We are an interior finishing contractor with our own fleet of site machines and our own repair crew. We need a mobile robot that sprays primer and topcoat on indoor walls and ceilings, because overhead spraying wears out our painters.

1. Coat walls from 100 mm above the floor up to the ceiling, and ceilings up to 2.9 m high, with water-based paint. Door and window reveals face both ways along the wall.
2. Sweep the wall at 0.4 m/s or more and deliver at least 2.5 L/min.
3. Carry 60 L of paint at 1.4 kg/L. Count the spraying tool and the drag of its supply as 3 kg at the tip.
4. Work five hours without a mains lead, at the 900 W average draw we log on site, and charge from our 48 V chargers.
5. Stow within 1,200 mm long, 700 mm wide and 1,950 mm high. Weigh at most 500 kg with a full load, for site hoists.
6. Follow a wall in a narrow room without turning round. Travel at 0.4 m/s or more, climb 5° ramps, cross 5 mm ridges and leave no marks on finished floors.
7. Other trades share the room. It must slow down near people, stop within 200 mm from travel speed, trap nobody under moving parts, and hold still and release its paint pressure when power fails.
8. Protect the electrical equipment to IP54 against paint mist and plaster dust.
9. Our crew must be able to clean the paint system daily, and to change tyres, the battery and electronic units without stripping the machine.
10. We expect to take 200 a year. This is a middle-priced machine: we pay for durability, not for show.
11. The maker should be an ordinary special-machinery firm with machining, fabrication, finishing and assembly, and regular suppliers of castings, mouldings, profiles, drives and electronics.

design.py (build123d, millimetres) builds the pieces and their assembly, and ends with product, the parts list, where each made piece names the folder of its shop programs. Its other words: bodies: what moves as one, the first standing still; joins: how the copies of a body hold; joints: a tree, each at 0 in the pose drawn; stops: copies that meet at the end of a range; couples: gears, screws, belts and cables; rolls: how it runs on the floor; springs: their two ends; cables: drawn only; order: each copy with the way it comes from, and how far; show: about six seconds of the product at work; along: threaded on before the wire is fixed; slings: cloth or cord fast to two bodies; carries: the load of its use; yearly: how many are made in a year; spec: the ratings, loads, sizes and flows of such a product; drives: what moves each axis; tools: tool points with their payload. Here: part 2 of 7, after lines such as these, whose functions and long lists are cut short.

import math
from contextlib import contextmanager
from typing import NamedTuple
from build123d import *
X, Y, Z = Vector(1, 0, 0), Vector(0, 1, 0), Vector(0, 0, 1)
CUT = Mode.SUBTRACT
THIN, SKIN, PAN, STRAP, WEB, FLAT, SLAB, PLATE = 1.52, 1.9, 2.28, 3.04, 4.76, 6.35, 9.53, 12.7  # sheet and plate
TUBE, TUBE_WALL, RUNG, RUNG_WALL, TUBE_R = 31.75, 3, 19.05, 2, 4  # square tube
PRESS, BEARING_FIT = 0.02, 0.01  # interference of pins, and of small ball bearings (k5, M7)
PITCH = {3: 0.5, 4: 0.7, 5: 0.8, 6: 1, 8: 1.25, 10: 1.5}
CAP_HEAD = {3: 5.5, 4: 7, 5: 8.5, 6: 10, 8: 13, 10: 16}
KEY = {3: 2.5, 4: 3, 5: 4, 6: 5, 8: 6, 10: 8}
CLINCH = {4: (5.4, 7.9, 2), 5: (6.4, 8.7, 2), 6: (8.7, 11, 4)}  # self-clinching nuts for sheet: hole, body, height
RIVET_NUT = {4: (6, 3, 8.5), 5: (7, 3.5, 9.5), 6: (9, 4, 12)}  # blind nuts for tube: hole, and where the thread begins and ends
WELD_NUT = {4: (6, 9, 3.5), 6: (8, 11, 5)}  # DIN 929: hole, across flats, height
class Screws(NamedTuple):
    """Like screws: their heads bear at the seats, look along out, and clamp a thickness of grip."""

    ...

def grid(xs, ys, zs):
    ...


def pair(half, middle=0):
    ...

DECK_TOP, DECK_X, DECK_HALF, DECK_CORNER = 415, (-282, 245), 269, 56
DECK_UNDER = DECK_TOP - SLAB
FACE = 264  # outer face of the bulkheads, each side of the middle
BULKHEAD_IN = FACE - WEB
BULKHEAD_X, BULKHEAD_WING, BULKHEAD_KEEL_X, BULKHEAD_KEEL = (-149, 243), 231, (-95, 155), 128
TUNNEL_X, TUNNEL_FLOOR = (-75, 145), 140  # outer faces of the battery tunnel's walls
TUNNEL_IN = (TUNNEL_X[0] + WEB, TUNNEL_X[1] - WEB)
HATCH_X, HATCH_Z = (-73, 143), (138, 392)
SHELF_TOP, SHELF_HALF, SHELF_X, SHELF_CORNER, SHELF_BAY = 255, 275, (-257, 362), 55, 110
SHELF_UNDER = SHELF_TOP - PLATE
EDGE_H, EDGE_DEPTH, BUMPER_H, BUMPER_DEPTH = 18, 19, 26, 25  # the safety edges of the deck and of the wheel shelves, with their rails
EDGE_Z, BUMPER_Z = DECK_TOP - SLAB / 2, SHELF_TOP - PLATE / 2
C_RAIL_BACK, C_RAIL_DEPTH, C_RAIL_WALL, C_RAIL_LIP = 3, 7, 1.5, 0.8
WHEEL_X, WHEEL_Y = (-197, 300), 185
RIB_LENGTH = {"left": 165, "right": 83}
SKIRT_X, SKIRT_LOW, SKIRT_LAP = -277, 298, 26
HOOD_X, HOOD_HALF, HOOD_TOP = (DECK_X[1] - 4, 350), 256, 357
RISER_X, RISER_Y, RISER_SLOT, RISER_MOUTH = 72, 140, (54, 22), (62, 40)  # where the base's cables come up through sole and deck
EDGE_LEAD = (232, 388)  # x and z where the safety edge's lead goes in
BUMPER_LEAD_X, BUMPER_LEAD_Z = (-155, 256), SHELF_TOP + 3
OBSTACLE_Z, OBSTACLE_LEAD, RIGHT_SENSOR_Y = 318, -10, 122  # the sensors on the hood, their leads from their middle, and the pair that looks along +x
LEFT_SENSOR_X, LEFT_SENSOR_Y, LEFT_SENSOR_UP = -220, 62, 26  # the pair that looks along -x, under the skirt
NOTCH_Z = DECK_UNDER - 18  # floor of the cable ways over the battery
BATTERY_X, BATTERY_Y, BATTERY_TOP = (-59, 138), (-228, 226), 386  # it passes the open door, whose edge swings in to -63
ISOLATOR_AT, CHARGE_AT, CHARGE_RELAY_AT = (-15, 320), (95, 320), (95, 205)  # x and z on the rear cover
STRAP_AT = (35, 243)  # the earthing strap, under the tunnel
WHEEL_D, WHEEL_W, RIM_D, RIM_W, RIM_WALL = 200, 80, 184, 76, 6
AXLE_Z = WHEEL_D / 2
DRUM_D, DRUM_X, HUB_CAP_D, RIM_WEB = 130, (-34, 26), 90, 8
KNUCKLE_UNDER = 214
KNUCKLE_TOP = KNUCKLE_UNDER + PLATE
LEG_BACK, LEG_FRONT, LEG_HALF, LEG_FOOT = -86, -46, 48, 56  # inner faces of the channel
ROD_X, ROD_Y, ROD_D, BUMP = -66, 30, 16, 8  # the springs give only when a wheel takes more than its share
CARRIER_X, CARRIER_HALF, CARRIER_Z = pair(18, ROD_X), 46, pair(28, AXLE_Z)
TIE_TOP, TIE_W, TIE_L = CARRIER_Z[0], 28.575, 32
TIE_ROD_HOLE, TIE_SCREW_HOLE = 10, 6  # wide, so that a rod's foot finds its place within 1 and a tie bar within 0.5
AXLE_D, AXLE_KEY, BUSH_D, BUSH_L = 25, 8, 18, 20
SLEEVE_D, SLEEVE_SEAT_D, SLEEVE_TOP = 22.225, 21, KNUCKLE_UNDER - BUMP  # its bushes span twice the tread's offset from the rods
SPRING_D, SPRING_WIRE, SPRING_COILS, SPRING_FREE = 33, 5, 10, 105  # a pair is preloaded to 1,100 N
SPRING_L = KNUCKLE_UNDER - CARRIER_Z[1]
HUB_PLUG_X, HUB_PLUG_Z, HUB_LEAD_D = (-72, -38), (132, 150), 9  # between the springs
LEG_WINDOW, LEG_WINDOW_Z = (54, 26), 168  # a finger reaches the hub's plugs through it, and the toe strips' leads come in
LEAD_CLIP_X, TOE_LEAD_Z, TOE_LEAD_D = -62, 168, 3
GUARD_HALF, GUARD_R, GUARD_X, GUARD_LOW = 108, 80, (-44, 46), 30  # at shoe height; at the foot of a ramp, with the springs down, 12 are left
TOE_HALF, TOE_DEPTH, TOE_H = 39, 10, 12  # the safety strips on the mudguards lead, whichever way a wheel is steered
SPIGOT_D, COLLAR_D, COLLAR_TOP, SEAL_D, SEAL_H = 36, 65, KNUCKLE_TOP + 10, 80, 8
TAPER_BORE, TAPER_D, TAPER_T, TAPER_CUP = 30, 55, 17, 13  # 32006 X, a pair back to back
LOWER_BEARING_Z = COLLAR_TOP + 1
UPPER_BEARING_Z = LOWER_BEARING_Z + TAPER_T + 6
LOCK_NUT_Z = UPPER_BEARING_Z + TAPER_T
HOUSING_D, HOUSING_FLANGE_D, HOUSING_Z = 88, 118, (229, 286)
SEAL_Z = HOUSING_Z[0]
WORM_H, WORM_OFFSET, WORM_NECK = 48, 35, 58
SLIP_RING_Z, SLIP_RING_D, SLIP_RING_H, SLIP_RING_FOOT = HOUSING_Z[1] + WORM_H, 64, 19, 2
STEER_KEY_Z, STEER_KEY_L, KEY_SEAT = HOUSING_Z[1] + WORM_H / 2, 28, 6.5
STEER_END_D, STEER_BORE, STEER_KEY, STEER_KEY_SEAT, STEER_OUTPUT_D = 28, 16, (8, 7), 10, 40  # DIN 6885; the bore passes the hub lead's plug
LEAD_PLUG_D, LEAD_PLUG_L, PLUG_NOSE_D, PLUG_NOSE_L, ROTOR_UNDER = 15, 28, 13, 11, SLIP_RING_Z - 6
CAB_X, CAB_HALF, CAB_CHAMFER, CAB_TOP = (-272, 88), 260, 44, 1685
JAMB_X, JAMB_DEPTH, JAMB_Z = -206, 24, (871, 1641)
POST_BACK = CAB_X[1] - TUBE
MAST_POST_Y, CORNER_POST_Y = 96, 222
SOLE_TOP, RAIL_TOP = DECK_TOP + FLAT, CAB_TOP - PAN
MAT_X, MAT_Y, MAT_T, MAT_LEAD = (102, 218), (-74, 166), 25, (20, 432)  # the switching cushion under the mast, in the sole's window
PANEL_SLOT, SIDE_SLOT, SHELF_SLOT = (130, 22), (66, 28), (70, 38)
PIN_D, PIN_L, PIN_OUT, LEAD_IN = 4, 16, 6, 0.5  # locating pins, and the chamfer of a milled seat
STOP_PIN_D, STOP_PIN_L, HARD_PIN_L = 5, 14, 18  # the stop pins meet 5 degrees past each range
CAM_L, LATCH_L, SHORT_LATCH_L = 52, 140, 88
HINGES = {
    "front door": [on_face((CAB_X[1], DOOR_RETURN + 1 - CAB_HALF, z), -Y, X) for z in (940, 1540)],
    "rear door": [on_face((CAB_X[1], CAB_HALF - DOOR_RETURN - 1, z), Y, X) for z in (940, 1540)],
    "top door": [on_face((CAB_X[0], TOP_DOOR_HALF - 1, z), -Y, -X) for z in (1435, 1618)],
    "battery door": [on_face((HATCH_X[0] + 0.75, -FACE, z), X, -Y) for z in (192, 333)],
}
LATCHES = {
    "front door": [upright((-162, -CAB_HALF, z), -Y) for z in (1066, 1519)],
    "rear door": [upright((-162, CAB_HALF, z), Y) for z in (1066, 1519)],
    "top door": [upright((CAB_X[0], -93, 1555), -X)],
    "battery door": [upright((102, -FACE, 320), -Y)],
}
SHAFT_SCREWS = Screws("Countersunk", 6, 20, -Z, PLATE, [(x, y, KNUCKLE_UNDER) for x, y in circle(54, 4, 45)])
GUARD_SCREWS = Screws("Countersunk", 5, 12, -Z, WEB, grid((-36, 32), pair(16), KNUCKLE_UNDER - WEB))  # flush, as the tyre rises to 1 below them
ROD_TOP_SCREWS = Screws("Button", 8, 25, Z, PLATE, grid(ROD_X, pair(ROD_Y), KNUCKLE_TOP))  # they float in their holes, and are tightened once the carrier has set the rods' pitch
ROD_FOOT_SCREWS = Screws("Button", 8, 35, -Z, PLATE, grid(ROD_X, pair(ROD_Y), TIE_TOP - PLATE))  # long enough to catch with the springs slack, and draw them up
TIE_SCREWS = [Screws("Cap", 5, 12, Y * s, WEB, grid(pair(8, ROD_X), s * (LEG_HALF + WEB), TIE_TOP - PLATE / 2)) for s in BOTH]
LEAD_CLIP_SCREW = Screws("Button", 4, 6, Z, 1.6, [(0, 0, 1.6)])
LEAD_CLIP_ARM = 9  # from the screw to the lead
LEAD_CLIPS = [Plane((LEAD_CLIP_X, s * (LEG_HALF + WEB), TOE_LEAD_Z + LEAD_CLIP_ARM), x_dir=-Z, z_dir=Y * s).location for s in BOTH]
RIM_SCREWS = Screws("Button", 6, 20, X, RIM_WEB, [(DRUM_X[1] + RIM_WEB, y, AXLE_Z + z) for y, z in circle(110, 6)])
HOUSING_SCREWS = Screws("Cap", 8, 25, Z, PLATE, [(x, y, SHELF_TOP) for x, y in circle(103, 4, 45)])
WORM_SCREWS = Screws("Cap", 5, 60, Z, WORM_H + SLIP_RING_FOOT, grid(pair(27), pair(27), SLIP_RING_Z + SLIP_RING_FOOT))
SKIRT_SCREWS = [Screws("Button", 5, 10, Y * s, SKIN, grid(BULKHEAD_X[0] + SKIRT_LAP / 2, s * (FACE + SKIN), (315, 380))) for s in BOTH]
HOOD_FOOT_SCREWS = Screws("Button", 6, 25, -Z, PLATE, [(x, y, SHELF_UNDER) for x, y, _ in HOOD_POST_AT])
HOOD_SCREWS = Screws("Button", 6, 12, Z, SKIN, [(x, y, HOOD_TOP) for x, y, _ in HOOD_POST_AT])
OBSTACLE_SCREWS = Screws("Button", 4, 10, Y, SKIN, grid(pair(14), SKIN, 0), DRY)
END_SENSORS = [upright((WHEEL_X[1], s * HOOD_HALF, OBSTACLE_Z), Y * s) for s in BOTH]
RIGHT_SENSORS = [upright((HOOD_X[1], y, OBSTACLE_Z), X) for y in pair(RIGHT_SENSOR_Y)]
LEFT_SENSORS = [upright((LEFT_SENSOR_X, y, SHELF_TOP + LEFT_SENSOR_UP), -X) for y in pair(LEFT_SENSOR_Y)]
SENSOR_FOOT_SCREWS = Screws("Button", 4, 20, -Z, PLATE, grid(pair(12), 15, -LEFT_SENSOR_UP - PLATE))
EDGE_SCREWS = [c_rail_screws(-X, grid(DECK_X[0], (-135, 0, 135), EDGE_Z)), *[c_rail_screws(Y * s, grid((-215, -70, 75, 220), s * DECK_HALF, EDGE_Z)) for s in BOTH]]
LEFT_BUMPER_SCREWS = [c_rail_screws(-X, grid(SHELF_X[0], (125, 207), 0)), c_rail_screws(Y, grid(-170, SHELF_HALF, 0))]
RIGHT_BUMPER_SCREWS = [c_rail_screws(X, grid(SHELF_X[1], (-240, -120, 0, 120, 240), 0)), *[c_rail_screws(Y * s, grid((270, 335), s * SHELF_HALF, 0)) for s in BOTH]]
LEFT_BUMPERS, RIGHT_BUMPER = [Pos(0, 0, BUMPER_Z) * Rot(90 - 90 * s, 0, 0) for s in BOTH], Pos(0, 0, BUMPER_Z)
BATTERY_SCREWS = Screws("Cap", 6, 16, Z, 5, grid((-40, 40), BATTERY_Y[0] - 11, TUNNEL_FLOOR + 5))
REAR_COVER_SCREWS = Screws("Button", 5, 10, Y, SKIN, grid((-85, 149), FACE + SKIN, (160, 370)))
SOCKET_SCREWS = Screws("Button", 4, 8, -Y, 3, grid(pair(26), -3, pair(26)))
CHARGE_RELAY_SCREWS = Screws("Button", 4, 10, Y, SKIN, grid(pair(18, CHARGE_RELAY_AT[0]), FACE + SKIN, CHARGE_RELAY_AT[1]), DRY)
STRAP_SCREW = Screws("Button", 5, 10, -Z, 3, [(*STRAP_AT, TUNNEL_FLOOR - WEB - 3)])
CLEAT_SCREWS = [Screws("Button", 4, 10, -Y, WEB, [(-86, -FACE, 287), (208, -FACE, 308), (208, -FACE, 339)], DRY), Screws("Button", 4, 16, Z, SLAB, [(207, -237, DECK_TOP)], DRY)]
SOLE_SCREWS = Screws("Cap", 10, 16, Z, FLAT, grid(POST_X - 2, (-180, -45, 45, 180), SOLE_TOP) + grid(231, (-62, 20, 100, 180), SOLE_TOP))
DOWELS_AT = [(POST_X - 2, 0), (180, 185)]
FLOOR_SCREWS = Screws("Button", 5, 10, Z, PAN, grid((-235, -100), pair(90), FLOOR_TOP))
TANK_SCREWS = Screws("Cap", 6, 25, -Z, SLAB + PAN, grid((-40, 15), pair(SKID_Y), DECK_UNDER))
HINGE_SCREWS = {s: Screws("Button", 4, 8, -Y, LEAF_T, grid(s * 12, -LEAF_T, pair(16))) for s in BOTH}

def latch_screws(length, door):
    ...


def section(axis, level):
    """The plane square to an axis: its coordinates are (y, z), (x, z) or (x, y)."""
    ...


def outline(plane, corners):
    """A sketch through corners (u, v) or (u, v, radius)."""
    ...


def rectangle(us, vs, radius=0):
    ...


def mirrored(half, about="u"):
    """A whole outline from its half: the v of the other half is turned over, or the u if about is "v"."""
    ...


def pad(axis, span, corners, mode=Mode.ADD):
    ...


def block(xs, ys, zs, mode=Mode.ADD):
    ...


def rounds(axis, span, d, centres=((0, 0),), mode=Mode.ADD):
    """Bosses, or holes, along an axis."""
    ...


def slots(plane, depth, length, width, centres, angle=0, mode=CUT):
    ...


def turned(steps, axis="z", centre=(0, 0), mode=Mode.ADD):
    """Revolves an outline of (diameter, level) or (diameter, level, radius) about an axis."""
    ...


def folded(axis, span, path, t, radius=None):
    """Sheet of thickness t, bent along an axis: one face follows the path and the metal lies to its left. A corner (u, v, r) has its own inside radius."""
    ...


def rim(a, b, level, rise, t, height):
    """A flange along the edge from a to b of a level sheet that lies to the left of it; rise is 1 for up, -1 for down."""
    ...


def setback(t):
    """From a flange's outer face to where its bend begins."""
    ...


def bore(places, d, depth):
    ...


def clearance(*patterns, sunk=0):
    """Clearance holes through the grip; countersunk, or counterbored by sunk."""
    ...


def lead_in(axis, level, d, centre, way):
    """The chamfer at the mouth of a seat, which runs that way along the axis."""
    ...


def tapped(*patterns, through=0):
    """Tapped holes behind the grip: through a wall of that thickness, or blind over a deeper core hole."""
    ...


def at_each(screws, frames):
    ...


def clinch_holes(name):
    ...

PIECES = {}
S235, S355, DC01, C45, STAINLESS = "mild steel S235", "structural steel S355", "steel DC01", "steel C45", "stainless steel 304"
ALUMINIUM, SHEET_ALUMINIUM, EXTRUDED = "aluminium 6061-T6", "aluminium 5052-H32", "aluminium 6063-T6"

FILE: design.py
PINK, DARK, GREY, PALE, BLACK = "#f87fbe paint", "#4a4c52 paint", "#878a91 paint", "#a3a1a3 paint", "#1e1e20 paint"
ANODISED, ZINC, PLASTIC = "aluminium", "zinc steel", "#1e1e20 plastic"


def made(name, material, finish, **more):
    def enter(function):
        PIECES[name] = {"folder": name.lower().replace(" ", "_"), "material": material, "finish": finish, **more}
        return function
    return enter


def bought(name, sold_as, material=None, finish=None, grams=None, **more):
    def enter(function):
        given = {"material": material, "finish": finish, "grams": grams}
        PIECES[name] = {"bought": sold_as, **{k: v for k, v in given.items() if v}, **more}
        return function
    return enter


def thread(male, d, pitch, start, end):
    return {"male": male, "d": d, "pitch": pitch, "from": start, "to": end}


# ================================================================ standard parts
def make_screw(head, d, length):
    tip = min(0.12 * d, 0.6)
    shank = [(0, -length), (d - 2 * tip, -length), (d, tip - length)]
    crown = {
        "Cap": [(d, 0), (CAP_HEAD[d], 0), (CAP_HEAD[d], 0.9 * d), (CAP_HEAD[d] - 0.2 * d, d), (0, d)],
        "Button": [(d, 0), (button := {3: 5.7, 4: 7.6, 5: 9.5, 6: 10.5, 8: 14, 10: 17.5}[d], 0), (button, 0.08 * d), (0.8 * button, 0.32 * d), (0.9 * d, 0.55 * d), (0, 0.55 * d)],
        "Countersunk": [(d, -0.62 * d), (2.24 * d, 0), (0, 0)],
        "Set": [(d, 0), (0, 0)],
    }[head]
    with BuildPart() as screw:
        turned(shank + crown)
        with BuildSketch(Plane.XY.offset(crown[-1][1])):
            RegularPolygon(KEY[d] / 2 * {"Cap": 1, "Set": 0.63}.get(head, 0.8), 6, major_radius=False)
        extrude(amount=-0.45 * d, mode=CUT)
    return screw.part


def make_clinch_nut(d):
    hole, body, height = CLINCH[d]
    with BuildPart() as nut:
        turned([(d, -0.9), (hole, -0.9), (hole, 0), (body, 0), (body, height), (d, height)])
    return nut.part


def make_rivet_nut(d):
    """Its flush head and the bulge that setting raises behind the wall are left out."""
    hole, start, end = RIVET_NUT[d]
    with BuildPart() as nut:
        turned([(d + 0.6, 0), (hole, 0), (hole, -end), (d, -end), (d, -start), (d + 0.6, -start)])
    return nut.part


for size, (_, start, end) in RIVET_NUT.items():
    PIECES[f"Clinch nut M{size}"] = {"bought": f"CLINCH M{size}"}
    PIECES[f"Rivet nut M{size}"] = {"bought": f"blind rivet nut M{size} with flush head", "material": "stainless steel", "threads": [thread(False, size, PITCH[size], (0, 0, -start), (0, 0, -end))]}
HARDENED = ", hardened stainless"
PIECES[f"Clinch nut M4{HARDENED}"] = {"bought": "CLINCH M4", "material": "stainless steel 17-4PH", "finish": "stainless steel"}


def make_weld_nut(d):
    """As projection-welded, with its pilot in the sheet's hole."""
    hole, across, height = WELD_NUT[d]
    with BuildPart() as nut:
        with BuildSketch():
            RegularPolygon(across / 2, 6, major_radius=False)
        extrude(amount=height)
        rounds("z", (-0.6, 0), hole - 0.1)
        rounds("z", (-0.6, height), d, mode=CUT)
    return nut.part


for size, (_, _, end) in WELD_NUT.items():
    PIECES[f"Weld nut M{size}"] = {"bought": f"hexagon weld nut DIN 929 M{size}, stainless A2", "material": STAINLESS, "finish": "stainless steel", "threads": [thread(False, size, PITCH[size], (0, 0, -0.6), (0, 0, end))]}


BEARINGS = {"6000": (10, 26, 8), "6002": (15, 32, 9), "6004": (20, 42, 12), "7001": (12, 28, 8)}


def make_bearing_ring(code, ring):
    inside, outside, width = BEARINGS[code]
    between = inside + 0.32 * (outside - inside)
    with BuildPart() as part:
        rounds("z", (0, width), between if ring == "inner" else outside)
        rounds("z", (0, width), inside if ring == "inner" else between + 0.6, mode=CUT)
    return part.part


for code in BEARINGS:
    for ring in ("inner", "outer"):
        PIECES[f"Bearing {code} {ring} ring"] = {"bought": f"BEARING {code}"} if code < "7" else {"bought": "angular contact ball bearing 7001", "material": "steel"}


def key_stock(width, height, length):
    """DIN 6885 A, along z; its seat is x = 0."""
    with BuildPart() as key:
        slots(Plane.YZ, height, length, width, [(0, 0)], 90, Mode.ADD)
    return key.part


@bought("Key", "parallel key DIN 6885 A 6x6x28", "steel")
def make_key():
    return key_stock(6, 6, STEER_KEY_L)


@bought("Steering key", "parallel key DIN 6885 A 8x7x28", "steel")
def make_steering_key():
    return key_stock(*STEER_KEY, STEER_KEY_L)


def keyed_bore(axis, span, d, centre=(0, 0)):
    """A bore with its DIN 6885 keyway toward the section's first axis."""
    width, depth = (6, 2.8) if d <= 22 else (8, 3.3)
    rounds(axis, span, d, [centre], CUT)
    pad(axis, span, rectangle((centre[0], centre[0] + d / 2 + depth), pair(width / 2, centre[1])), CUT)


def dowel(d, length):
    with BuildPart() as pin:
        turned([(0, 0), (0.8 * d, 0), (d, 0.1 * d), (d, length - 0.1 * d), (0.8 * d, length), (0, length)])
    return pin.part


@bought("Dowel", "ISO2338 8x16")
def make_dowel():
    return dowel(8, 16)


@bought("Stop pin", f"ISO2338 {STOP_PIN_D}x{STOP_PIN_L}")
def make_stop_pin():
    return dowel(STOP_PIN_D, STOP_PIN_L)


@bought("Locating pin", f"ISO2338 {PIN_D}x{PIN_L}")
def make_locating_pin():
    return dowel(PIN_D, PIN_L)


@bought("Hard stop pin", f"hardened dowel pin ISO 8734 {STOP_PIN_D} m6 x {HARD_PIN_L}", "steel", "steel")
def make_hard_stop_pin():
    return dowel(STOP_PIN_D, HARD_PIN_L)


def grommet(hole, wall, inside):
    with BuildPart() as ring:
        turned([(inside, -1.5), (hole + 3, -1.5), (hole + 3, 0), (hole, 0), (hole, wall), (hole + 3, wall), (hole + 3, wall + 1.5), (inside, wall + 1.5)])
    return ring.part


@bought("Plate grommet", "rubber grommet for a hole of 6 in plate", "rubber", "black rubber")
def make_plate_grommet():
    return grommet(6, WEB, 3.5)


@bought("Wall grommet", "rubber grommet for a hole of 6 in sheet", "rubber", "black rubber")
def make_wall_grommet():
    return grommet(6, THIN, 3.5)


@bought("Hose grommet", "rubber grommet for a hole of 16 in sheet", "rubber", "black rubber")
def make_hose_grommet():
    return grommet(16, PAN, 10)


def slot_grommet(slot, wall, lips=2):
    """Lines a slot along x in a sheet that stands on z = 0."""
    with BuildPart() as lining:
        for level, depth, grow in ((0, wall, 0), (-1.5, 1.5, 3), (wall, 1.5, 3))[:1 + lips]:
            slots(section("z", level), depth, slot[0] + grow, slot[1] + grow, [(0, 0)], mode=Mode.ADD)
        slots(section("z", -1.5), wall + 3, slot[0] - 2, slot[1] - 2, [(0, 0)])
    return lining.part


CABLE_ENTRY = "split cable entry IP54 with rubber inserts, for a slot of {} x {}"  # the inserts, which close round each cable, are left out


@bought("Panel grommet", CABLE_ENTRY.format(*PANEL_SLOT), "rubber", "black rubber")
def make_panel_grommet():
    return slot_grommet(PANEL_SLOT, PAN)


@bought("Side grommet", CABLE_ENTRY.format(*SIDE_SLOT), "rubber", "black rubber")
def make_side_grommet():
    return slot_grommet(SIDE_SLOT, PAN)


@bought("Shelf grommet", CABLE_ENTRY.format(*SHELF_SLOT), "rubber", "black rubber")
def make_shelf_grommet():
    return slot_grommet(SHELF_SLOT, PAN)


@bought("Riser bush", "oval rubber cable bush 54 x 22", "rubber", "black rubber")
def make_riser_bush():
    return slot_grommet(RISER_SLOT, FLAT, 1)


@bought("Edge trim", "clip-on edge trim for plate of 5, cut to 36", "rubber", "black rubber")
def make_edge_trim():
    with BuildPart() as trim:
        pad("y", pair(18), rectangle((-1, WEB + 1), (-7, 1.2), 0.8))
        block((0, WEB), pair(18), (-7, 0), CUT)
    return trim.part


@bought("Gland", "GLAND M16")
def make_gland():
    with BuildPart() as gland:
        turned([(9, -8), (16, -8), (16, 0), (19, 0), (19, 3.5), (15.2, 3.5), (15.2, 5.5), (21.2, 5.5), (21.2, 20), (15.2, 25), (9, 25)])
        with BuildSketch():
            RegularPolygon(9.5, 6, major_radius=False)
            Circle(4.5, mode=CUT)
        extrude(amount=3.5)
    return gland.part


def hex_nut(d, across, height):
    corner = across / math.cos(math.radians(30))
    edge = (corner - across) / 2 * math.tan(math.radians(30)) + 0.05
    with BuildPart() as nut:
        with BuildSketch():
            RegularPolygon(across / 2, 6, major_radius=False)
        extrude(amount=height)
        turned([(d, 0), (across - 0.1, 0), (corner + 0.1, edge), (corner + 0.1, height - edge), (across - 0.1, height), (d, height)], mode=Mode.INTERSECT)
    return nut.part


@bought("Lock nut", "ISO7040 M5")
def make_lock_nut():
    with BuildPart() as nut:
        add(hex_nut(5, 8, 4.7))
        turned([(5, 4.7), (7.5, 4.7), (6.4, 6.2), (5, 6.2)])
    return nut.part


@bought("Gland nut", "gland lock nut M16x1.5", "PA6", PLASTIC, threads=[thread(False, 16, 1.5, (0, 0, 0), (0, 0, 5))])
def make_gland_nut():
    return hex_nut(16, 22, 5)


@bought("Large gland", "cable gland M20x1.5 for 7 to 13", "PA6", PLASTIC, threads=[thread(True, 20, 1.5, (0, 0, 0), (0, 0, -9))])
def make_large_gland():
    with BuildPart() as gland:
        add(hex_nut(12, 24, 4))
        turned([(12, -9), (20, -9), (20, 6), (25, 6), (25, 22), (19, 28), (12, 28)])
    return gland.part


@bought("Large gland nut", "gland lock nut M20x1.5", "PA6", PLASTIC, threads=[thread(False, 20, 1.5, (0, 0, 0), (0, 0, 6))])
def make_large_gland_nut():
    return hex_nut(20, 26, 6)


@bought("Cable cleat", "cable-tie mount with M4 insert", "PA6", PLASTIC, threads=[thread(False, 4, 0.7, (0, 0, 0), (0, 0, 8))])
def make_cable_cleat():
    with BuildPart() as cleat:
        turned([(4, 0), (14, 0), (14, 3), (10, 9), (0, 9), (0, 8), (4, 8)])
    return cleat.part


def servo_case(size, length, pilot, screws):
    """A servo's case behind its flange at z = 0: pilot, corner reliefs for the screws, encoder cap and keyed plug."""
    pad("z", (-screws.grip, 0), rectangle(pair(size / 2), pair(size / 2), size / 12))
    cut = size / 3
    pad("z", (-length + size / 3, -screws.grip), mirrored([(size / 2, size / 2 - cut), (size / 2 - cut, size / 2), (cut - size / 2, size / 2), (-size / 2, size / 2 - cut)]))
    turned([(0, -length), (size - 6, -length, 3), (size - 6, -length + size / 3), (0, -length + size / 3)])
    rounds("z", (0, 2.5), pilot)
    block((size / 2 - 6, size / 2 + 9), pair(7), (4 - length, 17 - length))
    clearance(screws)


def shaft_with_flat(d, span):
    rounds("z", span, d)
    block((-d, 1 - d / 2), pair(d), (span[1] - 22, span[1]), CUT)


def flat_bore(axis, span, d):
    """A bore for a shaft with a flat, 1 deep, on the negative side of the section's first axis."""
    with BuildSketch(section(axis, span[0])) as sketch:
        Circle(d / 2)
        with Locations((1 - d, 0)):
            Rectangle(d, d, mode=CUT)
    extrude(sketch.sketch, span[1] - span[0], dir={"x": X, "y": Y, "z": Z}[axis], mode=CUT)


# ================================================================ chassis
def deck_outline(grow=0):
    return mirrored([(DECK_X[1], DECK_HALF + grow, 0 if grow else 6), (DECK_X[0] - grow, DECK_HALF + grow, DECK_CORNER + grow)])


@made("Deck", S235, PALE)
def make_deck():
    span = (DECK_UNDER, DECK_TOP)
    with BuildPart() as deck:
        pad("z", span, deck_outline())
        rounds("z", span, 126, grid(WHEEL_X[0], pair(WHEEL_Y), 0), CUT)  # reach to the left modules' screws
        for y in pair(RISER_Y):  # wide enough for the cables to bend in
            pad("z", span, rectangle(pair(RISER_MOUTH[1] / 2, RISER_X), pair(RISER_MOUTH[0] / 2, y), 6), CUT)
        rounds("z", span, 8 - PRESS, DOWELS_AT, CUT)
        tapped(SOLE_SCREWS, FLOOR_SCREWS, through=SLAB)
        tapped(*EDGE_SCREWS)
        clearance(TANK_SCREWS, CLEAT_SCREWS[1])
    return deck.part


def bulkhead():
    """Front and rear end of the chassis, from y = 0 to its thickness, with the battery's hatch."""
    (left, right), (keel_left, keel_right) = BULKHEAD_X, BULKHEAD_KEEL_X
    pad("y", (0, WEB), [(left, DECK_UNDER), (left, BULKHEAD_WING, 4), (keel_left, BULKHEAD_WING, 6), (keel_left, BULKHEAD_KEEL, 6), (keel_right, BULKHEAD_KEEL, 6),
                        (keel_right, BULKHEAD_WING, 6), (right, BULKHEAD_WING, 4), (right, DECK_UNDER)])
    pad("y", (0, WEB), rectangle(HATCH_X, HATCH_Z, 2), CUT)


@made("Front bulkhead", S235, DARK)
def make_front_bulkhead():
    here = Pos(0, FACE)
    with BuildPart() as plate:
        bulkhead()
        rounds("y", (0, WEB), 6, [EDGE_LEAD], CUT)
        clearance(CLEAT_SCREWS[0].moved(here))
        tapped(SKIRT_SCREWS[0].moved(here), *at_each(HINGE_SCREWS[-1], [here * h for h in HINGES["battery door"]]), through=WEB)
    return plate.part


@made("Rear bulkhead", S235, DARK)
def make_rear_bulkhead():
    here = Pos(0, -BULKHEAD_IN)
    with BuildPart() as plate:
        bulkhead()
        tapped(SKIRT_SCREWS[1].moved(here), REAR_COVER_SCREWS.moved(here), through=WEB)
    return plate.part


@made("Tunnel wall", S235, DARK)
def make_tunnel_wall():
    cam_z = LATCHES["battery door"][0].position.Z
    with BuildPart() as wall:
        pad("x", (0, WEB), rectangle(pair(BULKHEAD_IN), (TUNNEL_FLOOR - WEB, DECK_UNDER)))
        for y in pair(RISER_Y):  # cable ways over the battery
            pad("x", (0, WEB), rectangle(pair(24, y), (NOTCH_Z, DECK_UNDER + 9), 5), CUT)
        pad("x", (0, WEB), rectangle((JAMB_DEPTH - FACE, JAMB_DEPTH + 9 - FACE), (cam_z - 12, cam_z + 44), 2), CUT)  # the latch's cam
    return wall.part


@made("Tunnel floor", S235, DARK)
def make_tunnel_floor():
    with BuildPart() as floor:
        pad("z", (TUNNEL_FLOOR - WEB, TUNNEL_FLOOR), rectangle(TUNNEL_IN, pair(BULKHEAD_IN)))
        clinch_holes("Tunnel floor")
        tapped(STRAP_SCREW, through=WEB)
        rounds("z", (TUNNEL_FLOOR - WEB, TUNNEL_FLOOR), 16, TANK_SCREWS.seats, CUT)  # reach to the tank's screws
    return floor.part


def wheel_shelf(side, corners):
    span = (SHELF_UNDER, SHELF_TOP)
    pad("z", span, mirrored(corners))
    rounds("z", span, HOUSING_D + 0.5, grid(WHEEL_X[side], pair(WHEEL_Y), 0), CUT)
    clearance(*at_each(HOUSING_SCREWS, [Pos(WHEEL_X[side], y) for y in pair(WHEEL_Y)]))


@made("Left wheel shelf", S235, GREY)
def make_left_wheel_shelf():
    edge = BULKHEAD_X[0] - 1
    with BuildPart() as shelf:
        wheel_shelf(0, [(TUNNEL_X[0], BULKHEAD_IN), (edge, BULKHEAD_IN), (edge, SHELF_HALF, 3), (SHELF_X[0], SHELF_HALF, SHELF_CORNER), (SHELF_X[0], SHELF_BAY - 10, 20), (SHELF_X[0] + 13, 80, 20)])
        clearance(*at_each(SENSOR_FOOT_SCREWS, LEFT_SENSORS))
        for screws in LEFT_BUMPER_SCREWS:
            tapped(*at_each(screws, LEFT_BUMPERS))
    return shelf.part


@made("Right wheel shelf", S235, GREY)
def make_right_wheel_shelf():
    edge = BULKHEAD_X[1] + 1
    with BuildPart() as shelf:
        wheel_shelf(1, [(TUNNEL_X[1], BULKHEAD_IN), (edge, BULKHEAD_IN), (edge, SHELF_HALF, 3), (SHELF_X[1], SHELF_HALF, 3)])
        clearance(HOOD_FOOT_SCREWS)
        tapped(*[screws.moved(RIGHT_BUMPER) for screws in RIGHT_BUMPER_SCREWS])
    return shelf.part


def rib(length):
    """Between tunnel wall, shelf and deck; its corners are sniped to pass the seams."""
    with BuildPart() as plate:
        pad("y", pair(WEB / 2), [(0, SHELF_TOP + 10), (10, SHELF_TOP), (length, SHELF_TOP), (length, DECK_UNDER), (10, DECK_UNDER), (0, DECK_UNDER - 10)])
    return plate.part


@made("Left rib", S235, DARK)
def make_left_rib():
    return rib(RIB_LENGTH["left"])


@made("Right rib", S235, DARK)
def make_right_rib():
    return rib(RIB_LENGTH["right"])


@made("Skirt", DC01, DARK)
def make_skirt():
    end, half = BULKHEAD_X[0] + SKIRT_LAP, FACE + SKIN
    with BuildPart() as skirt:
        folded("z", (SKIRT_LOW, DECK_UNDER - 1), [(end, half), (SKIRT_X, half, 50), (SKIRT_X, -half, 50), (end, -half)], SKIN)
        clearance(*SKIRT_SCREWS)
    return skirt.part


SAFETY_EDGE = "safety edge {} x {} with a foot for a C-rail, 24 V, two channels"
C_RAIL = "aluminium C-rail {} x {} for a safety edge, supplied to shape"
EDGE_PATH = mirrored([(DECK_X[1], DECK_HALF), (DECK_X[0], DECK_HALF)]), DECK_CORNER  # each runs with its plate on the left: corners, and their radius
LEFT_BUMPER_PATH = [(BULKHEAD_X[0] - 1, SHELF_HALF), (SHELF_X[0], SHELF_HALF), (SHELF_X[0], SHELF_BAY)], SHELF_CORNER
RIGHT_BUMPER_PATH = mirrored([(BULKHEAD_X[1] + 1, -SHELF_HALF), (SHELF_X[1], -SHELF_HALF)]), 3


def along_edge(path, half):
    """Sweeps a symmetric section along a plate's edge at z = 0; half: its corners (outward, up)."""
    corners, radius = path
    with BuildLine() as line:
        FilletPolyline(*corners, radius=radius)
    way = (Vector(corners[1]) - Vector(corners[0])).normalized()
    sweep(outline(Plane(Vector(corners[0]), x_dir=way.cross(Z), z_dir=-way), mirrored(half)), line.wire())


def c_rail(path, height, patterns, lead_x=None):
    half, inside, neck = height / 2, height / 2 - C_RAIL_WALL, C_RAIL_DEPTH - C_RAIL_WALL
    with BuildPart() as rail:
        along_edge(path, [(0, half), (C_RAIL_DEPTH, half), (C_RAIL_DEPTH, inside - C_RAIL_LIP), (neck, inside - C_RAIL_LIP), (neck, inside), (C_RAIL_BACK, inside)])
        clearance(*patterns)
        if lead_x:
            rounds("y", pair(SHELF_HALF + C_RAIL_BACK), 4, grid(lead_x, pair(BUMPER_LEAD_Z - BUMPER_Z), 0), CUT)
    return rail.part


def sensing_edge(path, height, depth):
    """Its foot lies on the rail's back and catches behind both lips."""
    half, foot, neck = height / 2, height / 2 - C_RAIL_WALL, C_RAIL_DEPTH - C_RAIL_WALL
    with BuildPart() as edge:
        along_edge(path, [(C_RAIL_BACK, foot - C_RAIL_LIP), (neck - 1, foot), (neck, foot), (neck, foot - C_RAIL_LIP), (C_RAIL_DEPTH, foot - C_RAIL_LIP), (C_RAIL_DEPTH, half), (depth, half, 5)])
    return edge.part


@bought("Edge rail", C_RAIL.format(EDGE_H, C_RAIL_DEPTH), "aluminium", ANODISED)
def make_edge_rail():
    return c_rail(EDGE_PATH, EDGE_H, [screws.moved(Pos(0, 0, -EDGE_Z)) for screws in EDGE_SCREWS])


@bought("Left bumper rail", C_RAIL.format(BUMPER_H, C_RAIL_DEPTH) + ", with one corner", "aluminium", ANODISED)
def make_left_bumper_rail():
    return c_rail(LEFT_BUMPER_PATH, BUMPER_H, LEFT_BUMPER_SCREWS, BUMPER_LEAD_X[0])


@bought("Right bumper rail", C_RAIL.format(BUMPER_H, C_RAIL_DEPTH) + ", with two corners", "aluminium", ANODISED)
def make_right_bumper_rail():
    return c_rail(RIGHT_BUMPER_PATH, BUMPER_H, RIGHT_BUMPER_SCREWS, BUMPER_LEAD_X[1])


@bought("Safety edge", SAFETY_EDGE.format(EDGE_H, EDGE_DEPTH), "foam", "black rubber")
def make_safety_edge():
    return sensing_edge(EDGE_PATH, EDGE_H, EDGE_DEPTH)


@bought("Left bumper", SAFETY_EDGE.format(BUMPER_H, BUMPER_DEPTH) + ", with one corner", "foam", "#3a3b3f plastic")
def make_left_bumper():
    return sensing_edge(LEFT_BUMPER_PATH, BUMPER_H, BUMPER_DEPTH)


@bought("Right bumper", SAFETY_EDGE.format(BUMPER_H, BUMPER_DEPTH) + ", with two corners", "foam", "#3a3b3f plastic")
def make_right_bumper():  # it runs on across the whole side toward the wall
    return sensing_edge(RIGHT_BUMPER_PATH, BUMPER_H, BUMPER_DEPTH)


@bought("Earthing strap", "conductive rubber drag strap 25 wide, with eyelet", "rubber", "black rubber")
def make_earthing_strap():  # leads the spray's static charge to the floor
    (x, y), top = STRAP_AT, TUNNEL_FLOOR - WEB
    with BuildPart() as strap:
        folded("x", pair(12.5, x), [(y + 9, top), (y - 20, top), (y - 20, 0.3, 25), (y + 25, 0.3)], STRAP_SCREW.grip, 4)
        clearance(STRAP_SCREW)
    return strap.part


@made("Steering hood", DC01, GREY)
def make_steering_hood():
    back, height = setback(SKIN), HOOD_TOP - SHELF_TOP - 0.5
    with BuildPart() as hood:
        pad("z", (HOOD_TOP - SKIN, HOOD_TOP), rectangle((HOOD_X[0] + back, HOOD_X[1] - back), pair(HOOD_HALF - back)))
        rim((HOOD_X[1], back - HOOD_HALF), (HOOD_X[1], HOOD_HALF - back), HOOD_TOP, -1, SKIN, height)
        rim((HOOD_X[0] + back, -HOOD_HALF), (HOOD_X[1] - back, -HOOD_HALF), HOOD_TOP, -1, SKIN, height)
        rim((HOOD_X[1] - back, HOOD_HALF), (HOOD_X[0] + back, HOOD_HALF), HOOD_TOP, -1, SKIN, height)
        rim((HOOD_X[0], HOOD_HALF - back), (HOOD_X[0], back - HOOD_HALF), HOOD_TOP - SKIN, 1, SKIN, DECK_UNDER - HOOD_TOP + 1)
        clearance(HOOD_SCREWS, *at_each(OBSTACLE_SCREWS, END_SENSORS + RIGHT_SENSORS))
        bore([frame * Pos(0, 0, OBSTACLE_LEAD) * Rot(90, 0, 0) for frame in END_SENSORS + RIGHT_SENSORS], 12, SKIN)  # the sensors' leads
        pad("y", pair(HOOD_HALF), rectangle(pair(4, BUMPER_LEAD_X[1]), (SHELF_TOP - 4, SHELF_TOP + 6), 2), CUT)  # and the bumpers'
    return hood.part


def spacer_post(d, length, foot, top):
    """A round post along z, tapped at both ends."""
    with BuildPart() as post:
        rounds("z", (0, length), d)
        tapped(Screws("Cap", foot[0], foot[1], -Z, 0, [(0, 0, 0)]), Screws("Cap", top[0], top[1], Z, 0, [(0, 0, length)]))
    return post.part


@made("Hood post", ALUMINIUM, ANODISED)
def make_hood_post():
    return spacer_post(15.875, HOOD_TOP - SKIN - SHELF_TOP, (6, 13), (6, 13))


@bought("Obstacle sensor", "ultrasonic safety sensor 24 V, two channels, with a warning and a protective field", "ABS", "#e6e6e6 plastic", 60, threads=OBSTACLE_SCREWS.threads(10))
def make_obstacle_sensor():
    with BuildPart() as sensor:
        pad("y", (-20, 0), rectangle(pair(21), pair(22), 4))
        rounds("y", (-20, -19), 12, [(x, 6) for x in pair(9)], CUT)
        tapped(OBSTACLE_SCREWS, through=10)
    return sensor.part


@made("Sensor bracket", DC01, DARK)
def make_sensor_bracket():  # about the middle of its sensor's back
    with BuildPart() as bracket:
        folded("x", pair(22), [(0, 10), (0, -LEFT_SENSOR_UP), (24, -LEFT_SENSOR_UP)], SKIN)
        rounds("y", (0, SKIN), 12, [(0, OBSTACLE_LEAD)], CUT)
        clearance(OBSTACLE_SCREWS)
        clinch_holes("Sensor bracket")
    return bracket.part


@bought("Battery", "LiFePO4 battery 51.2 V 100 Ah with BMS, thermistor and 80 A fuse", "steel", BLACK, 47000)
def make_battery():
    with BuildPart() as battery:
        pad("y", BATTERY_Y, rectangle(BATTERY_X, (TUNNEL_FLOOR, BATTERY_TOP), 4))
        block((-55, 55), (BATTERY_Y[0] - 20, BATTERY_Y[0]), (TUNNEL_FLOOR, TUNNEL_FLOOR + BATTERY_SCREWS.grip))
        pad("z", (250, 264), rectangle((-25, 25), (BATTERY_Y[0] - 24, BATTERY_Y[0] + 8), 6))  # pull handle
        block((-17, 17), (BATTERY_Y[0] - 17, BATTERY_Y[0]), (250, 264), CUT)
        block((15, 55), (BATTERY_Y[1], BATTERY_Y[1] + 14), (225, 245))  # keyed plug
        clearance(BATTERY_SCREWS)
    return battery.part


def latch_holes(frames, length, door):
    for frame in frames:
        bore([frame * Rot(90, 0, 0)], 20.5, door)
    clearance(*at_each(latch_screws(length, door), frames))


@made("Battery door", S235, DARK)
def make_battery_door():
    with BuildPart() as door:
        pad("y", (-FACE, -BULKHEAD_IN), rectangle((HATCH_X[0] + 1.5, HATCH_X[1] - 1.5), (HATCH_Z[0] + 1.5, HATCH_Z[1] - 1.5), 3))
        tapped(*at_each(HINGE_SCREWS[1], HINGES["battery door"]), through=WEB)
        latch_holes(LATCHES["battery door"], SHORT_LATCH_L, WEB)
    return door.part


@made("Rear cover", DC01, DARK)
def make_rear_cover():
    span = (FACE, FACE + SKIN)
    with BuildPart() as cover:
        pad("y", span, rectangle((BULKHEAD_KEEL_X[0] + 1, BULKHEAD_KEEL_X[1] + 2), (BULKHEAD_KEEL + 2, HATCH_Z[1] + 4), 5))
        rounds("y", span, 51, (ISOLATOR_AT, CHARGE_AT), CUT)
        clearance(REAR_COVER_SCREWS, CHARGE_RELAY_SCREWS)
        clinch_holes("Rear cover")
    return cover.part

def panel_unit():
    pad("y", (-SOCKET_SCREWS.grip, 0), rectangle(pair(33), pair(33), 5))
    rounds("y", (0, 24), 50)
    clearance(SOCKET_SCREWS)


@bought("Isolator", "battery isolator switch 60 V 150 A", "PA6", "#c0281e plastic", 180)
def make_isolator():
    with BuildPart() as switch:
        panel_unit()
        rounds("y", (-11, -3), 52)
        rounds("y", (-11, 6), 44, mode=CUT)
        pad("y", (-11, 6), rectangle(pair(5), pair(20), 4))  # its handle lies in a dish, behind the safety edge
    return switch.part


@bought("Charge socket", "charge socket 60 V 60 A with pilot contacts and cap", "PA6", PLASTIC, 160)
def make_charge_socket():
    with BuildPart() as socket:
        panel_unit()
        turned([(0, -3), (48, -3), (48, -11, 3), (0, -11)], "y")
    return socket.part


@bought("Charge relay", "DC relay 60 V 80 A with 60 A fuse, coil 12 V", "PA6", PLASTIC, 190, threads=CHARGE_RELAY_SCREWS.threads(10))
def make_charge_relay():
    with BuildPart() as relay:
        pad("y", (FACE - 28, FACE), rectangle(pair(26, CHARGE_RELAY_AT[0]), pair(26, CHARGE_RELAY_AT[1]), 4))
        tapped(CHARGE_RELAY_SCREWS, through=10)
    return relay.part


# ================================================================ wheel module
@made("Knuckle plate", S235, DARK)
def make_knuckle_plate():
    span = (KNUCKLE_UNDER, KNUCKLE_TOP)
    with BuildPart() as plate:
        pad("z", span, mirrored([(42, 30, 16), (-40, 59, 20), (-97, 59, 10)]))
        rounds("z", span, SPIGOT_D + 0.4, mode=CUT)
        slots(section("z", KNUCKLE_UNDER), PLATE, 84, 18, [(-42, 0)])  # the hub motor's cable lies in it
        clearance(SHAFT_SCREWS, ROD_TOP_SCREWS)
        tapped(GUARD_SCREWS, through=PLATE)
    return plate.part


@made("Knuckle leg", S235, DARK)
def make_knuckle_leg():
    back, half = LEG_BACK - WEB, LEG_HALF + WEB
    with BuildPart() as leg:
        folded("z", (LEG_FOOT, KNUCKLE_UNDER), [(LEG_FRONT, half), (back, half), (back, -half), (LEG_FRONT, -half)], WEB)
        slots(section("x", back), WEB, 42 + BUMP, 42, [(0, AXLE_Z + BUMP / 2)], 90)  # the axle nut
        slots(section("x", back), WEB, *LEG_WINDOW, [(0, LEG_WINDOW_Z)], 90)
        for screws in TIE_SCREWS:
            bore(screws.places(), TIE_SCREW_HOLE, WEB)
        tapped(*at_each(LEAD_CLIP_SCREW, LEAD_CLIPS), through=WEB)
    return leg.part


@bought("Leg grommet", "oval rubber grommet 54 x 26", "rubber", "black rubber")
def make_leg_grommet():
    return slot_grommet(LEG_WINDOW, WEB)


@bought("Lead clip", "coated steel P-clip for a cable of 3, M4", "steel", PLASTIC)
def make_lead_clip():
    loop = TOE_LEAD_D + LEAD_CLIP_SCREW.grip
    with BuildPart() as clip:
        pad("z", (0, LEAD_CLIP_SCREW.grip), mirrored([(LEAD_CLIP_ARM, 5), (-5, 5, 4)]))
        pad("y", pair(5), rectangle(pair(loop / 2, LEAD_CLIP_ARM), (0, loop), 2))
        rounds("y", pair(5), TOE_LEAD_D, [(LEAD_CLIP_ARM, loop / 2)], CUT)
        clearance(LEAD_CLIP_SCREW)
    return clip.part


@made("Mudguard", S355, GREY)
def make_mudguard():  # 150 N on a toe strip bend it by 2.8, at 78 MPa; it meets the tyre at 320 N, before it sets
    with BuildPart() as guard:
        folded("x", GUARD_X, [(GUARD_HALF, GUARD_LOW), (GUARD_HALF, KNUCKLE_UNDER), (-GUARD_HALF, KNUCKLE_UNDER), (-GUARD_HALF, GUARD_LOW)], WEB, GUARD_R)
        clearance(GUARD_SCREWS)
    return guard.part


@bought("Toe strip", f"self-adhesive safety edge {TOE_H} x {TOE_DEPTH}, 24 V, two channels", "foam", "#55575c plastic")
def make_toe_strip():
    with BuildPart() as strip:
        pad("z", (GUARD_LOW, GUARD_LOW + TOE_H), [(-TOE_HALF, GUARD_HALF), (TOE_HALF, GUARD_HALF), (TOE_HALF, GUARD_HALF + TOE_DEPTH, 8), (-TOE_HALF, GUARD_HALF + TOE_DEPTH, 8)])
    return strip.part


@made("Tie bar", S235, ZINC)
def make_tie_bar():  # each ties one rod's foot to the flange beside it, so the leg's folded width needn't fit
    span = (TIE_TOP - PLATE, TIE_TOP)
    with BuildPart() as bar:
        block(pair(TIE_W / 2), (LEG_HALF - TIE_L, LEG_HALF), span)
        rounds("z", span, TIE_ROD_HOLE, [(0, ROD_Y)], CUT)
        tapped(TIE_SCREWS[1].moved(Pos(-ROD_X)))
    return bar.part


@made("Guide rod", "hardened shaft steel", "steel")
def make_guide_rod():
    running, here = ROD_D - 0.05, Pos(-ROD_X, -ROD_Y)
    with BuildPart() as rod:
        turned([(0, TIE_TOP), (running - 1.6, TIE_TOP), (running, TIE_TOP + 0.8), (running, KNUCKLE_UNDER - 0.5), (running - 1, KNUCKLE_UNDER), (0, KNUCKLE_UNDER)])
        tapped(*[s._replace(seats=s.seats[1:]).moved(here) for s in (ROD_TOP_SCREWS, ROD_FOOT_SCREWS)])
    return rod.part


@made("Guide sleeve", C45, "blackened steel")
def make_guide_sleeve():
    """Pressed into the carrier, it rises inside the spring with a bush in each end."""
    (low, shoulder), top, seat, way = CARRIER_Z, SLEEVE_TOP, SLEEVE_SEAT_D + 2 * PRESS, ROD_D + 1
    with BuildPart() as part:
        turned([(BUSH_D + 0.6, low), (seat - 0.6, low), (seat, low + 0.8), (seat, shoulder), (SLEEVE_D, shoulder), (SLEEVE_D, top - 0.5), (SLEEVE_D - 1, top), (BUSH_D + 0.6, top), (BUSH_D, top - 0.5),
                (BUSH_D, top - BUSH_L), (way, top - BUSH_L), (way, low + BUSH_L), (BUSH_D, low + BUSH_L), (BUSH_D, low + 0.5)])
    return part.part


@made("Wheel spring", "spring steel", "blackened steel")
def make_wheel_spring():
    with BuildPart() as spring:
        rounds("z", (0, SPRING_L), SPRING_D)
        rounds("z", (0, SPRING_L), SPRING_D - 2 * SPRING_WIRE, mode=CUT)
    return spring.part


@made("Axle carrier", ALUMINIUM, ANODISED)
def make_axle_carrier():
    with BuildPart() as carrier:
        pad("x", CARRIER_X, rectangle(pair(CARRIER_HALF), CARRIER_Z))
        rounds("x", CARRIER_X, AXLE_D, [(0, AXLE_Z)], CUT)
        block(CARRIER_X, pair(AXLE_KEY / 2), (AXLE_Z, AXLE_Z + AXLE_D / 2 + 3.3), CUT)
        rounds("z", CARRIER_Z, SLEEVE_SEAT_D, grid(ROD_X, pair(ROD_Y), 0), CUT)
    return carrier.part


@bought("Bush", "PTFE-lined bronze bush 16 x 18 x 20", "bronze")
def make_bush():
    tight = BUSH_D + 2 * PRESS  # r7 in H7
    with BuildPart() as bush:
        turned([(ROD_D, 0), (BUSH_D - 0.6, 0), (tight, 0.6), (tight, BUSH_L - 0.6), (BUSH_D - 0.6, BUSH_L), (ROD_D, BUSH_L)])
    return bush.part


HUB_MOTOR = "hub servo motor 48 V 200 W, 20 N m at the rim through its planetary gear 36:1, with absolute encoder and brake 0.64 N m"
AXLE_END = CARRIER_X[0] - 12


@bought("Hub stator", HUB_MOTOR, "steel", BLACK, 2900, threads=[thread(True, 20, 1.5, (CARRIER_X[0] + 1, 0, AXLE_Z), (AXLE_END, 0, AXLE_Z))])
def make_hub_stator():
    shoulder, neck = CARRIER_X[1], CARRIER_X[0] + 1
    with BuildPart() as stator:
        turned([(0, 12), (100, 12), (100, -43), (44, -43), (44, shoulder), (AXLE_D - 0.02, shoulder), (AXLE_D - 0.02, neck), (20, neck), (20, AXLE_END), (0, AXLE_END)], "x", (0, AXLE_Z))
        block((neck + 2, shoulder), pair(AXLE_KEY / 2 - 0.02), (AXLE_Z, AXLE_Z + AXLE_D / 2 + 3))
        pad("y", pair(8), rectangle(HUB_PLUG_X, HUB_PLUG_Z, 3))  # keyed angle plug
    return stator.part


@bought("Hub drum", HUB_MOTOR, "steel", BLACK, 2500, threads=RIM_SCREWS.threads(13))
def make_hub_drum():
    with BuildPart() as drum:
        turned([(101, DRUM_X[0]), (DRUM_D, DRUM_X[0]), (DRUM_D, DRUM_X[1]), (HUB_CAP_D - 0.05, DRUM_X[1]), (HUB_CAP_D - 0.05, 39, 3), (0, 39), (0, 12.5), (101, 12.5)], "x", (0, AXLE_Z))
        tapped(RIM_SCREWS, through=13)
    return drum.part


@bought("Axle nut, thread lock", "ISO4035 M20x1.5")
def make_axle_nut():
    return hex_nut(20, 30, 10)


@made("Rim", ALUMINIUM, "#3a3b3f paint")
def make_rim():
    inside, half, web = RIM_D - 2 * RIM_WALL, RIM_W / 2, (DRUM_X[1], DRUM_X[1] + RIM_WEB)
    with BuildPart() as part:
        turned([(inside, -half), (RIM_D, -half), (RIM_D, half), (inside, half), (inside - 2 * (half - web[1]), web[1]), (HUB_CAP_D, web[1]), (HUB_CAP_D, web[0] + 0.5), (HUB_CAP_D + 1, web[0]),
                (inside - 8, web[0]), (inside, web[0] - 4)], "x", (0, AXLE_Z))
        clearance(RIM_SCREWS)
    return part.part


@made("Tyre", "TPU", "#b9b7b2 plastic")
def make_tyre():
    half = WHEEL_W / 2
    with BuildPart() as tyre:
        turned([(RIM_D, -RIM_W / 2), (RIM_D + 3, -half), (WHEEL_D - 1.2, -half, 5), (WHEEL_D, 0), (WHEEL_D - 1.2, half, 5), (RIM_D + 3, half), (RIM_D, RIM_W / 2)], "x", (0, AXLE_Z))
    return tyre.part


STEER_THREAD = (LOCK_NUT_Z + 0.5, HOUSING_Z[1] - 0.5)


@made("Steering shaft", C45, "blackened steel")
def make_steering_shaft():  # the hub's cable bends up into its bell mouth
    foot, top, relief, seat = KNUCKLE_TOP - 2, STEER_KEY_Z + 16.5, (STEER_THREAD[0] - 3.15, STEER_THREAD[0]), TAPER_BORE
    end = STEER_END_D - 0.02
    with BuildPart() as shaft:
        turned([(SPIGOT_D - 3, foot), (SPIGOT_D - 1, foot), (SPIGOT_D, foot + 0.5), (SPIGOT_D, KNUCKLE_TOP), (COLLAR_D, KNUCKLE_TOP), (COLLAR_D, COLLAR_TOP - 2), (COLLAR_D - 2, COLLAR_TOP),
                (seat + 7, COLLAR_TOP), (seat + 7, LOWER_BEARING_Z), (seat, LOWER_BEARING_Z), (seat, relief[0]), (seat - 2.4, relief[0]), (seat - 2.4, relief[1]), (seat, relief[1]),
                (seat, STEER_THREAD[1] - 1), (end, STEER_THREAD[1]), (end, top - 0.8), (end - 1.6, top), (STEER_BORE, top), (STEER_BORE, foot + 8)])
        slots(section("x", STEER_KEY_SEAT), STEER_KEY[1], STEER_KEY_L, STEER_KEY[0], [(0, STEER_KEY_Z)], 90)
        tapped(SHAFT_SCREWS, through=COLLAR_TOP - KNUCKLE_TOP)
    return shaft.part


CUP_SEATS = (LOWER_BEARING_Z + TAPER_T, UPPER_BEARING_Z)


@made("Steering housing", ALUMINIUM, ANODISED)
def make_steering_housing():  # its mouth is wide enough for the lock nut's socket
    (low, top), seat, room = HOUSING_Z, TAPER_D - 2 * PRESS, COLLAR_TOP + 2
    mouth = UPPER_BEARING_Z + TAPER_CUP + 1
    with BuildPart() as housing:
        turned([(SEAL_D + 1.6, low), (HOUSING_FLANGE_D - 2, low), (HOUSING_FLANGE_D, low + 1), (HOUSING_FLANGE_D, SHELF_UNDER), (HOUSING_D, SHELF_UNDER), (HOUSING_D, top - 1), (HOUSING_D - 2, top),
                (64, top), (64, mouth), (seat + 1.6, mouth), (seat, mouth - 0.8), (seat, CUP_SEATS[1]), (48, CUP_SEATS[1]), (48, CUP_SEATS[0]), (seat, CUP_SEATS[0]), (seat, room + 0.8), (seat + 1.6, room),
                (COLLAR_D + 3, room), (COLLAR_D + 3, SEAL_Z + SEAL_H), (SEAL_D, SEAL_Z + SEAL_H), (SEAL_D, low + 0.8)])
        tapped(HOUSING_SCREWS, through=SHELF_UNDER - low)
        tapped(WORM_SCREWS)
    return housing.part


TAPER_BEARING = "tapered roller bearing 32006 X"


@bought("Bearing cone", TAPER_BEARING, "steel")
def make_bearing_cone():  # with its rollers
    with BuildPart() as cone:
        turned([(TAPER_BORE + 2, 0), (42, 0), (42, 2), (50.96, TAPER_T - TAPER_CUP), (44.46, TAPER_T - 1), (37, TAPER_T - 1), (37, TAPER_T), (TAPER_BORE + 2, TAPER_T), (TAPER_BORE, TAPER_T - 1), (TAPER_BORE, 1)])
    return cone.part


@bought("Bearing race", TAPER_BEARING, "steel")
def make_bearing_race():
    with BuildPart() as race:
        turned([(51, TAPER_T - TAPER_CUP), (TAPER_D, TAPER_T - TAPER_CUP), (TAPER_D, TAPER_T - 1), (TAPER_D - 2, TAPER_T), (44.5, TAPER_T), (44.5, TAPER_T - 1)])
    return race.part


@bought("Shaft seal", f"rotary shaft seal {COLLAR_D} x {SEAL_D} x {SEAL_H}, NBR", "rubber", "black rubber")
def make_shaft_seal():
    with BuildPart() as seal:
        turned([(COLLAR_D + 2, 0), (SEAL_D + 0.2, 0), (SEAL_D + 0.2, SEAL_H), (SEAL_D - 3, SEAL_H), (SEAL_D - 3, 1.5), (COLLAR_D + 4, 1.5), (COLLAR_D + 4, 5.5), (COLLAR_D + 1, 5.5), (COLLAR_D - 0.4, 4)])
    return seal.part


def sleeve(inside, outside, length):
    with BuildPart() as part:
        turned([(inside, 0), (outside - 0.6, 0), (outside, 0.3), (outside, length - 0.3), (outside - 0.6, length), (inside, length)])
    return part.part


def lock_nut(d, outside, nose, length):
    with BuildPart() as nut:
        turned([(d, 0), (nose, 0), (nose, 1), (outside, 2), (outside, length), (d, length)])
        with PolarLocations(outside / 2, 4):
            Box(4, 5 if d > 20 else 3, 3 * length, mode=CUT)
    return nut.part


@bought("Steering nut, thread lock", "shaft lock nut KM6 M30x1.5", "steel", threads=[thread(False, 30, 1.5, (0, 0, 0), (0, 0, 7))])
def make_steering_nut():  # it sets the pair's preload
    return lock_nut(30, 45, 38, 7)


STEERING_DRIVE = "servo gearmotor 48 V 200 W with hollow-shaft worm gearbox 80:1 and absolute encoder"
WORM_BOLTS = WORM_SCREWS._replace(grip=WORM_H).moved(Pos(0, 0, -STEER_KEY_Z - SLIP_RING_FOOT))


@bought("Steering gearbox", STEERING_DRIVE, "aluminium", "#8d9096 paint", 1500)
def make_steering_gearbox():
    with BuildPart() as box:
        pad("z", pair(WORM_H / 2), rectangle((-58, 42), pair(42), 12))
        rounds("y", (-46, 46), 44, [(-WORM_OFFSET, 0)])
        pad("y", (46, WORM_NECK), rectangle(pair(30, -WORM_OFFSET), pair(30), 5))
        rounds("z", pair(WORM_H / 2), STEER_OUTPUT_D + 0.2, mode=CUT)
        clearance(WORM_BOLTS)
    return box.part


@bought("Steering motor", STEERING_DRIVE, "aluminium", BLACK, 950)
def make_steering_motor():
    with BuildPart() as motor:
        pad("y", (WORM_NECK, WORM_NECK + 76), rectangle(pair(30, -WORM_OFFSET), pair(30), 10))
        turned([(0, WORM_NECK + 76), (54, WORM_NECK + 76), (54, WORM_NECK + 98, 3), (0, WORM_NECK + 98)], "y", (-WORM_OFFSET, 0))
        block((-WORM_OFFSET - 38, -WORM_OFFSET - 28), (WORM_NECK + 55, WORM_NECK + 70), pair(7))  # keyed plug
    return motor.part


@bought("Steering output", STEERING_DRIVE, "steel")
def make_steering_output():
    with BuildPart() as output:
        rounds("z", pair(WORM_H / 2), STEER_OUTPUT_D)
        keyed_bore("z", pair(WORM_H / 2), STEER_END_D)
    return output.part


SLIP_RING = "pancake slip ring IP54, 3 ways 15 A and 12 ways 2 A, with keyed plugs"


@bought("Slip ring", SLIP_RING, "aluminium", BLACK, 170)
def make_slip_ring():  # no cable twists, so the steering needs no end stop
    z, top = SLIP_RING_Z, SLIP_RING_Z + SLIP_RING_H
    with BuildPart() as ring:
        pad("z", (z, z + SLIP_RING_FOOT), rectangle(pair(34), pair(34), 7))
        rounds("z", (z, top), SLIP_RING_D)
        block((-42, -26), pair(15), (z + 3, top - 1))  # its plugs
        rounds("z", (z, top - 2), STEER_OUTPUT_D + 0.1, mode=CUT)
        clearance(WORM_SCREWS._replace(grip=SLIP_RING_FOOT))
    return ring.part


def plug_nose(mode):
    """The hub lead's plug where it lies in the rotor's socket, with the rib that keys it."""
    span = (ROTOR_UNDER, ROTOR_UNDER + PLUG_NOSE_L)
    rounds("z", span, PLUG_NOSE_D, mode=mode)
    block((0, PLUG_NOSE_D / 2 + 0.8), pair(1), span, mode)


@bought("Slip ring rotor", SLIP_RING, "PA6", PLASTIC, 30)
def make_slip_ring_rotor():  # its tang lies in the keyway of the gearbox's output, and its socket looks down the shaft
    z, top, spigot = SLIP_RING_Z, SLIP_RING_Z + SLIP_RING_H - 2.1, STEER_END_D - 0.1
    with BuildPart() as rotor:
        turned([(0, ROTOR_UNDER), (spigot - 1, ROTOR_UNDER), (spigot, ROTOR_UNDER + 0.5), (spigot, z), (STEER_OUTPUT_D, z), (STEER_OUTPUT_D, top), (0, top)])
        block((0, STEER_END_D / 2 + 2.5), pair(STEER_KEY[0] / 2 - 0.05), (ROTOR_UNDER, z))
        plug_nose(CUT)
        lead_in("z", ROTOR_UNDER, PLUG_NOSE_D, (0, 0), 1)
    return rotor.part


@bought("Hub lead plug", "keyed round plug 15, 3 poles 15 A and 12 poles 2 A, moulded on the hub's lead", "rubber", "black rubber")
def make_hub_lead_plug():
    """Pushed up the steering shaft from below, before the mudguard closes the lead's slot."""
    low, rib = ROTOR_UNDER - LEAD_PLUG_L, STEER_BORE + 0.2
    ribs = [corner for z in (low + 10, low + 18) for corner in ((LEAD_PLUG_D, z), (rib, z + 1), (rib, z + 5), (LEAD_PLUG_D, z + 6))]
    with BuildPart() as part:
        turned([(0, low), (HUB_LEAD_D + 2, low), (LEAD_PLUG_D, low + 8), *ribs, (LEAD_PLUG_D, ROTOR_UNDER), (0, ROTOR_UNDER)])
        plug_nose(Mode.ADD)
    return part.part


# ================================================================ frame
@made("Sole", S235, PINK)
def make_sole():
    span, edge, front = (DECK_TOP, SOLE_TOP), CORNER_POST_Y + TUBE / 2 + 5, -MAST_POST_Y - TUBE / 2 - 5
    with BuildPart() as sole:
        pad("z", span, [(POST_BACK - 5, -edge, 3), (CAB_X[1] + 4, -edge, 3), (CAB_X[1] + 4, front, 6), (DECK_X[1], front, 3), (DECK_X[1], edge, 3), (POST_BACK - 5, edge, 3)])
        pad("z", span, rectangle((MAT_X[0] - 1, MAT_X[1] + 1), (MAT_Y[0] - 1, MAT_Y[1] + 1), 3), CUT)
        slots(section("z", DECK_TOP), FLAT, *RISER_SLOT, [(RISER_X, y) for y in pair(RISER_Y)], 90)
        rounds("z", span, 8.03, DOWELS_AT[:1], CUT)
        slots(section("z", DECK_TOP), FLAT, 11, 8.2, DOWELS_AT[1:], math.degrees(math.atan2(DOWELS_AT[1][1] - DOWELS_AT[0][1], DOWELS_AT[1][0] - DOWELS_AT[0][0])))  # the second dowel only clocks it
        clearance(SOLE_SCREWS)
    return sole.part
